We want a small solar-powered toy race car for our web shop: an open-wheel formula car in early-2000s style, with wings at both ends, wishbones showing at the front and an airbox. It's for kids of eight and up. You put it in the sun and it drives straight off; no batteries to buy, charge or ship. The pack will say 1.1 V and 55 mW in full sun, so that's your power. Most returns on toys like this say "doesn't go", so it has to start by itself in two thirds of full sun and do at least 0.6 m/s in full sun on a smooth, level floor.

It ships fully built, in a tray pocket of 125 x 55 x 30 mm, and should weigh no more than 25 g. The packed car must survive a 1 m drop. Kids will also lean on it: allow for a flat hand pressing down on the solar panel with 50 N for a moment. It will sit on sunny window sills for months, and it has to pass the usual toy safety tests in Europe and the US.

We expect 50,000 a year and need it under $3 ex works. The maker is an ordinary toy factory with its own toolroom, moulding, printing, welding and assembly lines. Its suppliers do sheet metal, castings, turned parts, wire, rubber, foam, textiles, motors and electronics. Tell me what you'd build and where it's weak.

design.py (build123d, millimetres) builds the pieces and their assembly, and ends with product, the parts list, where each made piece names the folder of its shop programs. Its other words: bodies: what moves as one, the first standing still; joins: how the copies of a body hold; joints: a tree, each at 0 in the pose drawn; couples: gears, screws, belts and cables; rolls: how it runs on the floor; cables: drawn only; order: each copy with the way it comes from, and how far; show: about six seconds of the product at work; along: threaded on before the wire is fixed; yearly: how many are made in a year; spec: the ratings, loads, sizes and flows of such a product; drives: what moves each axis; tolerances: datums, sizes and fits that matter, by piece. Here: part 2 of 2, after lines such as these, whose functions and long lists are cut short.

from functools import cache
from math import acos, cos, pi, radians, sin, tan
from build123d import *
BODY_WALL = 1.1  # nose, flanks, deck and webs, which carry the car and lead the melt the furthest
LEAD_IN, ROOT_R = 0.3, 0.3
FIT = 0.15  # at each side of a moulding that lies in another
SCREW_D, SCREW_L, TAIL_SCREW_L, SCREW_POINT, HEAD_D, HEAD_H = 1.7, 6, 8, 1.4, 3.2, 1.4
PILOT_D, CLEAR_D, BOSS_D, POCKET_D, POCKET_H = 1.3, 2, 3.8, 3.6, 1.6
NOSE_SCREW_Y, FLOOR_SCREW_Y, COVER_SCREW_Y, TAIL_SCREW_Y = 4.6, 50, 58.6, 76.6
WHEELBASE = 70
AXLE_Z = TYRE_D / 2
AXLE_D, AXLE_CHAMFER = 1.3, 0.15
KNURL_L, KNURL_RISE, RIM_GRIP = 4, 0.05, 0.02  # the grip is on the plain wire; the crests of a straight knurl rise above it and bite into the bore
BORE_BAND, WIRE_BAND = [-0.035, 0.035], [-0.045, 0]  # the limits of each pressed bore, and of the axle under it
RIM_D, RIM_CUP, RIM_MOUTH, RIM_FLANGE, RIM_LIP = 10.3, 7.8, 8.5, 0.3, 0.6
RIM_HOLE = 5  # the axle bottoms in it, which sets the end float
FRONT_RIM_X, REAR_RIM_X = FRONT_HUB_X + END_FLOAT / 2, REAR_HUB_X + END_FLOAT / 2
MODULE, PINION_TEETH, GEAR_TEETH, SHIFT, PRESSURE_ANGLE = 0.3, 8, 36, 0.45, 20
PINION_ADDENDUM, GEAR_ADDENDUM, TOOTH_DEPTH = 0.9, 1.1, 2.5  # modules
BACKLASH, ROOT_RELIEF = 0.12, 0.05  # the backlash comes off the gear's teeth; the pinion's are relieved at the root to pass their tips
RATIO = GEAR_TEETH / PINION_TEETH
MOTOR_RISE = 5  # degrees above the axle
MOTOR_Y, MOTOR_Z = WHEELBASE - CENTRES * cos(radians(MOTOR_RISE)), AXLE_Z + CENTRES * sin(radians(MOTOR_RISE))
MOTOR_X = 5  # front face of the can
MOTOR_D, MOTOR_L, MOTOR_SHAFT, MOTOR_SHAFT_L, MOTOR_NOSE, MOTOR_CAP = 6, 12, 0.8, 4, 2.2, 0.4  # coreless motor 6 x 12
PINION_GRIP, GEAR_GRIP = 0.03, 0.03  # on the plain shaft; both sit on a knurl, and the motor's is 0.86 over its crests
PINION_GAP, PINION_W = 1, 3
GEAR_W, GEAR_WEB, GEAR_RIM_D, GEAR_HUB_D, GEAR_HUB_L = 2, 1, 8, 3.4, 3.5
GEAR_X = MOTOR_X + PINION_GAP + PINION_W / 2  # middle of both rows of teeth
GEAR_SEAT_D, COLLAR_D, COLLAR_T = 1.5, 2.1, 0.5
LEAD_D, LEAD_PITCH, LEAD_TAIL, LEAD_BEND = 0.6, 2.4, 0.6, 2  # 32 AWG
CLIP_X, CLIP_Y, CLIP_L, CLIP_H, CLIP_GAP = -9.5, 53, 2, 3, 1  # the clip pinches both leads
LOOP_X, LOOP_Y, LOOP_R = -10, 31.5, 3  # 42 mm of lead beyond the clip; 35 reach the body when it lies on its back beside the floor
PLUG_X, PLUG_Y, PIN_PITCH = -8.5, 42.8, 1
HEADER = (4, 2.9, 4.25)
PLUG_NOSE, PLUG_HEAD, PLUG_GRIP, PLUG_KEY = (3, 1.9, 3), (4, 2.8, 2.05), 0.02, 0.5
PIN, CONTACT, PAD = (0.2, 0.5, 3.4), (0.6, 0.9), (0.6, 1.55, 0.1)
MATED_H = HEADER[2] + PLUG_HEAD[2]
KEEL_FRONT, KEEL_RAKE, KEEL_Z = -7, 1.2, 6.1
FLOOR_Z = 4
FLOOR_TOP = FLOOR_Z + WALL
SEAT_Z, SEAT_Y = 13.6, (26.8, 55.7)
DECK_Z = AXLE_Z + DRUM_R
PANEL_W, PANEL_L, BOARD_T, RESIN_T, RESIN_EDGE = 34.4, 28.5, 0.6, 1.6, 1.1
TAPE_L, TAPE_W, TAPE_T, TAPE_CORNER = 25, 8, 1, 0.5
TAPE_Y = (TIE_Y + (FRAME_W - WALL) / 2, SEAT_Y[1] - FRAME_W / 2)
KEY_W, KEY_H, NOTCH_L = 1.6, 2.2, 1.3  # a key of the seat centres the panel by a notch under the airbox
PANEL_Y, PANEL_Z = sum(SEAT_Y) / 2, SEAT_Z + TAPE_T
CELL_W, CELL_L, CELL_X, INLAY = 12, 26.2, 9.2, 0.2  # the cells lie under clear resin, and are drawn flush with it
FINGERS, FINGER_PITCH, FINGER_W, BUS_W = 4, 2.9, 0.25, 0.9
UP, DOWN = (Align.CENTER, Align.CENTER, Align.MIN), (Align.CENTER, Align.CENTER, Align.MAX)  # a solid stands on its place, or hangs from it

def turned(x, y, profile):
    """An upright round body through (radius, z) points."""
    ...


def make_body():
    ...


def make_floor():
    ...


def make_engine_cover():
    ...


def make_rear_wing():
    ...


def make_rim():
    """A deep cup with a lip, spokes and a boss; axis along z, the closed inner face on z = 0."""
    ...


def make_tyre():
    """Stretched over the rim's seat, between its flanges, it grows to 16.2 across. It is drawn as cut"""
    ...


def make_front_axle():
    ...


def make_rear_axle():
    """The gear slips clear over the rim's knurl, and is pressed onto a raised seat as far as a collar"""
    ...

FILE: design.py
def spur(teeth, shift, addendum, thinned=0.0, relief=0.0):
    """Involute teeth; one of them points along x."""
    alpha, pitch_r = radians(PRESSURE_ANGLE), MODULE * teeth / 2
    base_r, tip_r = pitch_r * cos(alpha), pitch_r + MODULE * (addendum + shift)
    root_r = tip_r - MODULE * TOOTH_DEPTH
    thick = MODULE * (pi / 2 + 2 * shift * tan(alpha)) - thinned

    def flank(r):
        turn = acos(min(base_r / r, 1))
        return thick / (2 * pitch_r) + tan(alpha) - alpha - tan(turn) + turn

    def polar(r, angle):
        return r * cos(angle), r * sin(angle)

    start = max(base_r, root_r)
    foot = flank(start) - relief / root_r
    radii = [start + (tip_r - start) * (k / 4) ** 1.5 for k in range(5)]
    with BuildSketch() as face:
        with BuildLine():
            for k in range(teeth):
                middle, gap = 2 * pi * k / teeth, 2 * pi / teeth
                for side in (-1, 1):
                    Spline(*[polar(r, middle + side * flank(r)) for r in radii])
                    if start > root_r:
                        Line(polar(root_r, middle + side * foot), polar(start, middle + side * flank(start)))
                ThreePointArc(*[polar(tip_r, middle + side * flank(tip_r)) for side in (-1, 0, 1)])
                ThreePointArc(*[polar(root_r, middle + a) for a in (foot, gap / 2, gap - foot)])
        make_face()
    return face.sketch


def make_pinion():
    with BuildPart() as pinion:
        extrude(spur(PINION_TEETH, SHIFT, PINION_ADDENDUM, relief=ROOT_RELIEF), PINION_W)
        Hole((MOTOR_SHAFT - PINION_GRIP) / 2)
        chamfer([e for e in pinion.edges().filter_by(GeomType.CIRCLE).group_by(Axis.Z)[0] if e.radius < MOTOR_SHAFT], 0.15)
    return pinion.part


def make_axle_gear():
    """Teeth from z = 0 up; the hub stands out on the upper side, which goes onto the axle first."""
    with BuildPart() as gear:
        extrude(spur(GEAR_TEETH, -SHIFT, GEAR_ADDENDUM, BACKLASH), GEAR_W)
        recess = (GEAR_W - GEAR_WEB) / 2
        with BuildSketch(Plane.XY, Plane.XY.offset(GEAR_W - recess)):
            Circle(GEAR_RIM_D / 2)
        extrude(amount=recess, mode=Mode.SUBTRACT)
        Cylinder(GEAR_HUB_D / 2, GEAR_HUB_L, align=(Align.CENTER, Align.CENTER, Align.MIN))
        fillet(gear.edges().filter_by(GeomType.CIRCLE).filter_by_position(Axis.Z, recess - 0.01, GEAR_W - recess + 0.01), ROOT_R)
        Hole((GEAR_SEAT_D - GEAR_GRIP) / 2)
        chamfer(gear.edges().group_by(Axis.Z)[-1].sort_by(SortBy.RADIUS)[0], AXLE_CHAMFER)
    return gear.part


def make_tape():
    with BuildPart() as tape:
        with BuildSketch():
            RectangleRounded(TAPE_W, TAPE_L, TAPE_CORNER)
        extrude(amount=TAPE_T)
    return tape.part


def tapping_screw(length):
    """Pan head with a cross recess; it bears on z = 0."""
    with BuildPart() as screw:
        Cylinder(HEAD_D / 2, HEAD_H, align=(Align.CENTER, Align.CENTER, Align.MIN))
        fillet(screw.edges().group_by(Axis.Z)[-1], 0.6)
        add(turned(0, 0, [(SCREW_D / 2, 0), (SCREW_D / 2, SCREW_POINT - length), (0.15, -length)]))
        with BuildSketch(Plane.XY.offset(HEAD_H)):
            Rectangle(SCREW_D, 0.4)
            Rectangle(0.4, SCREW_D)
        extrude(amount=-0.8, mode=Mode.SUBTRACT)
    return screw.part


def make_screw():
    return tapping_screw(SCREW_L)


def make_tail_screw():
    return tapping_screw(TAIL_SCREW_L)


def make_motor_can():
    """The front face on z = 0, the shaft toward +z."""
    with BuildPart() as can:
        Cylinder(MOTOR_D / 2, MOTOR_L, align=(Align.CENTER, Align.CENTER, Align.MAX))
        fillet(can.edges().group_by(Axis.Z)[-1], 0.4)
        with Locations((0, 0, 0.2)):
            Cylinder(MOTOR_NOSE / 2, 0.6)
        with Locations((0, 0, -MOTOR_L)):
            Cylinder(MOTOR_D / 2 - 0.5, 2 * MOTOR_CAP, mode=Mode.SUBTRACT)  # the end cap lies inside the rim
        with Locations((0, 0, 0.5)):
            Hole(MOTOR_SHAFT / 2 + 0.03, MOTOR_L - 1.5)
    return can.part


def make_motor_shaft():
    """The knurl under the pinion is left undrawn"""
    with BuildPart() as shaft:
        with Locations((0, 0, MOTOR_SHAFT_L)):
            Cylinder(MOTOR_SHAFT / 2, MOTOR_SHAFT_L + MOTOR_L - 3, align=(Align.CENTER, Align.CENTER, Align.MAX))
        chamfer(shaft.edges().group_by(Axis.Z)[-1], 0.1)
    return shaft.part


def make_motor_terminals():
    with BuildPart() as terminals:
        with Locations(*[(side * LEAD_PITCH / 2, 0, MOTOR_CAP - MOTOR_L) for side in (1, -1)]):
            Cylinder(LEAD_D / 2, LEAD_TAIL, align=(Align.CENTER, Align.CENTER, Align.MAX))
    return terminals.part


def panel_grid():
    """Collector lines, a tinned strip across each cell, and the ribbon between the two."""
    with BuildSketch(Plane.XY.offset(BOARD_T + RESIN_T)) as grid:
        with Locations((CELL_X, 0), (-CELL_X, 0)):
            with GridLocations(FINGER_PITCH, 0, FINGERS, 1):
                Rectangle(FINGER_W, CELL_L)
            with Locations((0, (BUS_W - CELL_L) / 2)):
                Rectangle(CELL_W, BUS_W)
        with Locations((0, (FINGER_W - CELL_L) / 2)):
            Rectangle(2 * CELL_X, FINGER_W)
    return grid.sketch


def panel_cells():
    with BuildSketch(Plane.XY.offset(BOARD_T + RESIN_T)) as cells:
        with Locations((CELL_X, 0), (-CELL_X, 0)):
            Rectangle(CELL_W, CELL_L)
    return cells.sketch


def panel_notch():
    with BuildSketch() as notch:
        with Locations((0, PANEL_L / 2)):
            RectangleRounded(KEY_W + 2 * FIT, 2 * NOTCH_L, 0.4)
    return notch.sketch


def poles(x=0.0, y=0.0, z=0.0):
    """The places of the two poles of plug and socket."""
    return [(x + side * PIN_PITCH / 2, y, z) for side in (-1, 1)]


def make_panel_board():
    with BuildPart() as board:
        Box(PANEL_W, PANEL_L, BOARD_T, align=(Align.CENTER, Align.CENTER, Align.MIN))
        fillet(board.edges().filter_by(Axis.Z), 0.5)
        extrude(panel_notch(), BOARD_T, mode=Mode.SUBTRACT)
        with Locations(*poles(PLUG_X, PLUG_Y - PANEL_Y)):
            Box(*PAD, align=UP, mode=Mode.SUBTRACT)
    return board.part


def make_panel_resin():
    with BuildPart() as resin:
        with Locations((0, 0, BOARD_T)):
            Box(PANEL_W, PANEL_L, RESIN_T, align=(Align.CENTER, Align.CENTER, Align.MIN))
        fillet(resin.edges().group_by(Axis.Z)[-1], RESIN_EDGE)
        extrude(panel_notch(), BOARD_T + RESIN_T, mode=Mode.SUBTRACT)
        extrude(panel_cells(), -2 * INLAY, mode=Mode.SUBTRACT)
        extrude(panel_grid(), -INLAY, mode=Mode.SUBTRACT)
    return resin.part


def make_panel_cells():
    with BuildPart() as cells:
        extrude(panel_cells(), -2 * INLAY)
        extrude(panel_grid(), -INLAY, mode=Mode.SUBTRACT)
    return cells.part


def make_panel_conductors():
    with BuildPart() as conductors:
        extrude(panel_grid(), -INLAY)
        with Locations(*poles(PLUG_X, PLUG_Y - PANEL_Y)):
            Box(*PAD, align=UP)
    return conductors.part


def make_socket_pins():
    """Plug and socket hang from z = 0, the underside of the panel; the socket's two fixing tabs are left undrawn"""
    with BuildPart() as pins:
        with Locations(*poles()):
            Box(*PIN, align=DOWN)
            Box(*PAD, align=DOWN)
    return pins.part


def plug_nose(grip=0.0):
    """Two corners are cut off, so that the plug goes in one way only."""
    with BuildSketch(Plane.XY.offset(-HEADER[2])) as face:
        Rectangle(PLUG_NOSE[0] - grip, PLUG_NOSE[1] - grip)
        chamfer(face.vertices().group_by(Axis.Y)[0], PLUG_KEY)
    return face.sketch


def make_socket():
    with BuildPart() as socket:
        Box(*HEADER, align=DOWN)
        extrude(plug_nose(PLUG_GRIP), PLUG_NOSE[2], mode=Mode.SUBTRACT)
        add(make_socket_pins(), mode=Mode.SUBTRACT)
    return socket.part


def make_plug():
    with BuildPart() as plug:
        extrude(plug_nose(), PLUG_NOSE[2])
        chamfer(plug.edges().group_by(Axis.Z)[-1], LEAD_IN)
        with Locations((0, 0, -HEADER[2])):
            Box(*PLUG_HEAD, align=DOWN)
        with Locations(*poles()):
            Box(*CONTACT, MATED_H, align=DOWN, mode=Mode.SUBTRACT)
    return plug.part


def make_plug_contacts():
    with BuildPart() as contacts:
        with Locations(*poles(z=-MATED_H)):
            Box(*CONTACT, PLUG_HEAD[2] + PLUG_NOSE[2] - LEAD_IN, align=UP)
        add(make_socket_pins(), mode=Mode.SUBTRACT)
    return contacts.part


def on_axis(x, y, z, way=1, turn=0):
    """A place whose z points across the car, and whose x points to the tail, turned up by turn."""
    return Plane((x, y, z), x_dir=(0, cos(radians(turn)), sin(radians(turn))), z_dir=(way, 0, 0)).location


SCREW_SEATS = [(NOSE_SCREW_Y, KEEL_Z + POCKET_H), (FLOOR_SCREW_Y, FLOOR_Z + POCKET_H), (COVER_SCREW_Y, DECK_Z - BODY_WALL)]
WHEELS = [(side * x, y, side) for x, y in ((FRONT_RIM_X, 0), (REAR_RIM_X, WHEELBASE)) for side in (1, -1)]

if __name__ == "__main__":
    rim, tyre, tape, screw = make_rim(), make_tyre(), make_tape(), make_screw()
    motor, panel, socket = on_axis(MOTOR_X, MOTOR_Y, MOTOR_Z), Location((0, PANEL_Y, PANEL_Z)), Location((PLUG_X, PLUG_Y, PANEL_Z))
    assembly = Compound(children=[
        Location() * make_floor(),  # Floor-1
        Location() * make_body(),  # Body-1
        Location() * make_engine_cover(),  # Engine cover-1
        Location() * make_rear_wing(),  # Rear wing-1
        on_axis(0, 0, AXLE_Z) * make_front_axle(),  # Front axle-1
        on_axis(0, WHEELBASE, AXLE_Z) * make_rear_axle(),  # Rear axle-1
        *[on_axis(x, y, AXLE_Z, side) * rim for x, y, side in WHEELS],  # Rim
        *[on_axis(x + side * RIM_FLANGE, y, AXLE_Z, side) * tyre for x, y, side in WHEELS],  # Tyre
        on_axis(GEAR_X + GEAR_W / 2, WHEELBASE, AXLE_Z, -1, 180 - MOTOR_RISE + 180 / GEAR_TEETH) * make_axle_gear(),  # Axle gear-1
        on_axis(MOTOR_X + PINION_GAP, MOTOR_Y, MOTOR_Z, 1, -MOTOR_RISE) * make_pinion(),  # Pinion-1
        motor * make_motor_can(),  # Motor can-1
        motor * make_motor_shaft(),  # Motor shaft-1
        motor * make_motor_terminals(),  # Motor terminals-1
        *[Location((0, y, SEAT_Z), (0, 0, 90)) * tape for y in TAPE_Y],  # Foam tape
        *[Location((0, y, z), (180, 0, 0)) * screw for y, z in SCREW_SEATS],  # Screw
        Location((0, TAIL_SCREW_Y, FLOOR_Z + POCKET_H), (180, 0, 0)) * make_tail_screw(),  # Tail screw-1
        panel * make_panel_board(),  # Panel board-1
        panel * make_panel_resin(),  # Panel resin-1
        panel * make_panel_cells(),  # Panel cells-1
        panel * make_panel_conductors(),  # Panel conductors-1
        socket * make_socket(),  # Socket-1
        socket * make_socket_pins(),  # Socket pins-1
        socket * make_plug(),  # Plug-1
        socket * make_plug_contacts(),  # Plug contacts-1
    ])


def lead(side, finish):
    """From a terminal of the motor through the floor's clip, round a loop of slack in the far sidepod and up into the plug."""
    x, y, z = poles(PLUG_X, PLUG_Y, PANEL_Z - MATED_H)[side > 0]
    terminal = [MOTOR_X - MOTOR_L + MOTOR_CAP - LEAD_TAIL, MOTOR_Y + side * LEAD_PITCH / 2, MOTOR_Z]
    lane, low, loop = CLIP_X - side * CLIP_GAP / 4, FLOOR_TOP + CLIP_H / 2, LOOP_R + side * LEAD_D
    return {"d": LEAD_D, "finish": finish, "through": [
        ["chassis", terminal, [-1, 0, 0]],
        ["chassis", [lane, terminal[1] - (terminal[0] - lane), MOTOR_Z], [0, -1, 0]],
        ["chassis", [lane, CLIP_Y, low], [0, -1, 0]],
        ["chassis", [LOOP_X - loop, LOOP_Y, low], [0, -1, 0]],
        ["chassis", [LOOP_X, LOOP_Y - loop, low], [1, 0, 0]],
        ["chassis", [LOOP_X + loop, LOOP_Y, low], [0, 1, 0]],
        ["chassis", [x, y - LEAD_BEND, z - LEAD_BEND], [0, 1, 0]],
        ["chassis", [x, y, z], [0, 0, 1]],
    ]}


RED = "#e8261a plastic"
MOTOR = "coreless motor 6 x 12, knurled shaft 0.8, 1.2 V, 10 mA without load, 6800 rpm, 20 ohm, 1.4 mN m per A"
PANEL = "small solar panel 1.1 V 50 mA, 34.4 x 28.5 x 2.2, epoxy"
SOCKET = "2-pin socket JST BM02B-SRSS-TB, 1 A 50 V"
PLUG = "2-pin plug JST SHR-02V-S-B with crimp contacts, 1 A 50 V"
PANEL_PARTS = ["Panel board-1", "Panel resin-1", "Panel cells-1", "Panel conductors-1"]

product = {
    "name": "Solar formula racing car",
    "yearly": 50000,
    "pieces": {
        # The ABS is a light-stabilised grade, since the car lives in the sun, and the tyres are EVA sponge
        "Floor": {"folder": "floor", "material": "ABS", "finish": RED},
        "Body": {"folder": "body", "material": "ABS", "finish": RED},
        "Engine cover": {"folder": "engine_cover", "material": "ABS", "finish": RED},
        "Rear wing": {"folder": "rear_wing", "material": "ABS", "finish": RED},
        "Rim": {"folder": "rim", "material": "ABS", "finish": RED},
        "Tyre": {"folder": "tyre", "material": "foam", "finish": "black foam"},
        "Front axle": {"folder": "front_axle", "material": "bolt steel 23MnB4", "finish": "nickel"},
        "Rear axle": {"folder": "rear_axle", "material": "bolt steel 23MnB4", "finish": "nickel"},
        "Axle gear": {"folder": "axle_gear", "material": "acetal (POM)", "finish": "white plastic"},
        "Pinion": {"folder": "pinion", "material": "PA6", "finish": "white plastic"},
        "Foam tape": {"folder": "foam_tape", "material": "foam", "finish": "black foam"},
        "Screw": {"bought": f"TAPPING {SCREW_D}x{SCREW_L}"},
        "Tail screw": {"bought": f"TAPPING {SCREW_D}x{TAIL_SCREW_L}"},
        "Motor can": {"bought": MOTOR, "material": "steel, nickel plated", "finish": "nickel", "grams": 1.33},
        "Motor shaft": {"bought": MOTOR, "material": "stainless steel", "finish": "steel", "grams": 0.07},
        "Motor terminals": {"bought": MOTOR, "material": "tinned copper", "finish": "tinned", "grams": 0.003},  # the stubs of its two leads
        "Panel board": {"bought": PANEL, "material": "fibreglass and epoxy", "finish": "#b9a583 plastic", "grams": 1.1},
        "Panel resin": {"bought": PANEL, "material": "epoxy", "finish": "#0d0d0f plastic", "grams": 1.6},
        "Panel cells": {"bought": PANEL, "material": "silicon", "finish": "#17131f plastic", "grams": 0.35},
        "Panel conductors": {"bought": PANEL, "material": "tinned copper", "finish": "tinned", "grams": 0.1},
        "Socket": {"bought": SOCKET, "material": "nylon", "finish": "#e8e0c8 plastic", "grams": 0.04},
        "Socket pins": {"bought": SOCKET, "material": "tinned copper alloy", "finish": "tinned", "grams": 0.007},
        "Plug": {"bought": PLUG, "material": "PBT", "finish": "white plastic", "grams": 0.04},
        "Plug contacts": {"bought": PLUG, "material": "tinned phosphor bronze", "finish": "tinned", "grams": 0.02},
    },
    "tolerances": {
        "Rim": {"features": [{"at": [(AXLE_D - RIM_GRIP) / 2, 0, RIM_HOLE / 2], "size": BORE_BAND}]},
        "Axle gear": {"features": [{"at": [(GEAR_SEAT_D - GEAR_GRIP) / 2, 0, GEAR_HUB_L / 2], "size": BORE_BAND}]},
        "Pinion": {"features": [{"at": [(MOTOR_SHAFT - PINION_GRIP) / 2, 0, PINION_W / 2], "size": BORE_BAND}]},
        "Front axle": {"features": [{"at": [AXLE_D / 2, 0, FRONT_RIM_X], "size": WIRE_BAND}]},
        "Rear axle": {"features": [{"at": [d / 2, 0, z], "size": WIRE_BAND} for d, z in ((AXLE_D, -REAR_RIM_X), (GEAR_SEAT_D, GEAR_X), (AXLE_D, REAR_RIM_X))]},
    },
    "bodies": {
        "chassis": ["Floor-1"],
        "front wheels": ["Front axle-1", "Rim-1", "Rim-2", "Tyre-1", "Tyre-2"],
        "rear wheels": ["Rear axle-1", "Axle gear-1", "Rim-3", "Rim-4", "Tyre-3", "Tyre-4"],
        "rotor": ["Motor shaft-1", "Pinion-1"],
    },
    "joins": [
        ["Pinion-1", "Motor shaft-1", "press"],
        ["Axle gear-1", "Rear axle-1", "press"],
        *[[f"Rim-{n}", "Front axle-1" if n < 3 else "Rear axle-1", "press"] for n in (1, 2, 3, 4)],
        *[[f"Tyre-{n}", f"Rim-{n}", "press"] for n in (1, 2, 3, 4)],
        ["Panel cells-1", "Panel resin-1", "glue"],  # the panel's maker casts them in
        *[[f"Foam tape-{n}", other, "glue"] for n in (1, 2) for other in ("Body-1", "Panel board-1")],
        ["Motor can-1", "Floor-1", "press"],
        ["Socket pins-1", "Panel conductors-1", "solder"],
        ["Plug-1", "Socket-1", "press"],
    ],
    # Both axles run dry in the ABS, at under 0.05 MPa and 0.1 m/s.
    "joints": [
        {"name": "front axle", "type": "hinge", "on": "chassis", "moves": "front wheels", "at": [0, 0, AXLE_Z], "axis": [1, 0, 0]},
        {"name": "rear axle", "type": "hinge", "on": "chassis", "moves": "rear wheels", "at": [0, WHEELBASE, AXLE_Z], "axis": [1, 0, 0]},
        {"name": "motor", "type": "hinge", "on": "chassis", "moves": "rotor", "at": [MOTOR_X, MOTOR_Y, MOTOR_Z], "axis": [1, 0, 0]},
    ],
    "couples": [{"follows": "motor", "drive": "rear axle", "ratio": -RATIO, "between": ["Pinion-1", "Axle gear-1"]}],
    # The motor is wound slow, since the panel limits its current: each mA over 10 gives 0.0054 mN m at the axle, and full sun 0.21 mN m from rest.
    # Tyres and bearings take 0.08 mN m. So the car starts on 25 mA, with the sun 30 degrees high; in full sun it runs at 900 rpm, 0.76 m/s, and climbs 8%.
    "drives": [{"joint": "rear axle", "by": ["Motor can-1", "Motor shaft-1"], "rated": 0.00008, "peak": 0.00021, "speed": 5400, "brake": False}],
    # One rail: the panel, 1.1 V and 50 mA in full sun, feeds the motor through its socket, the keyed plug and two 32 AWG leads, red from plus and black from minus.
    # The leads are the motor's own, and come with the plug crimped on.
    # There is no switch, driver, brake or sensor: shade stops the car.
    "cables": [lead(-1, "red plastic"), lead(1, "black plastic")],
    "rolls": {"along": [0, -1, 0], "wheels": [["front axle", "Tyre-1"], ["rear axle", "Tyre-3"]], "driven_by": "rear axle"},
    "order": [
        {"put": ["Floor-1"]},
        {"put": ["Front axle-1"], "from": [1, 0, 0], "travel": 40},
        # The factory presses on both gears, with the axle held under its collar, and solders the socket to the panel
        {"group": "motor", "steps": [{"put": ["Motor can-1", "Motor shaft-1", "Motor terminals-1"]}, {"put": ["Pinion-1"], "from": [1, 0, 0], "travel": 6}]},
        {"group": "panel", "steps": [{"put": PANEL_PARTS}, {"put": ["Socket-1", "Socket pins-1"], "from": [0, 0, -1], "travel": 6}]},
        # Motor and axle go down in mesh, into jaws and forks; the leads are clipped and the drive is tried while the floor lies open
        {"group": "drive", "steps": [
            {"put": ["Rear axle-1"]},
            {"put": ["Axle gear-1"], "from": [1, 0, 0], "travel": 18},
            {"put": ["@motor"], "from": [-1, 0, 0], "travel": 6},
        ]},
        {"put": ["@drive"], "from": [0, 0, 1], "travel": 15},
        # The body is finished with no lead on it. Last it lies on its back at the floor's far side, takes the plug, and is turned over onto the floor
        {"group": "body", "steps": [
            {"put": ["Body-1"]},
            {"put": ["Foam tape-1", "Foam tape-2"], "from": [0, 0, 1], "travel": 10},
            {"put": ["@panel"], "from": [0, 0, 1], "travel": 10},
            {"put": ["Engine cover-1"], "from": [0, 0, 1], "travel": 10},
            {"put": ["Screw-3"], "from": [0, 0, -1], "travel": 16},
            {"put": ["Plug-1", "Plug contacts-1"], "from": [0, 0, -1], "travel": 12},
        ]},
        {"put": ["@body"], "from": [0, 0, 1], "travel": 15},
        {"put": ["Rear wing-1"], "from": [0, 0, 1], "travel": 20},
        {"put": ["Screw-1", "Screw-2", "Tail screw-1"], "from": [0, 0, -1], "travel": 12},
        *[step for n, (_, _, side) in enumerate(WHEELS, 1) for step in (
            {"group": f"wheel {n}", "steps": [{"put": [f"Rim-{n}"]}, {"put": [f"Tyre-{n}"], "from": [side, 0, 0], "travel": 12}]},
            {"put": [f"@wheel {n}"], "from": [side, 0, 0], "travel": 12},
        )],
    ],
    "show": [{"move": {"rear axle": 360}, "seconds": 2}, {"move": {"rear axle": 1440}, "seconds": 4, "steady": True}],
    "spec": {"size": [47.6, 110, 26], "grams": 17, "volts": 1.1, "watts": 0.055, "loads": [{"on": "Panel resin-1", "newtons": 50, "way": [0, 0, -1]}]},
}
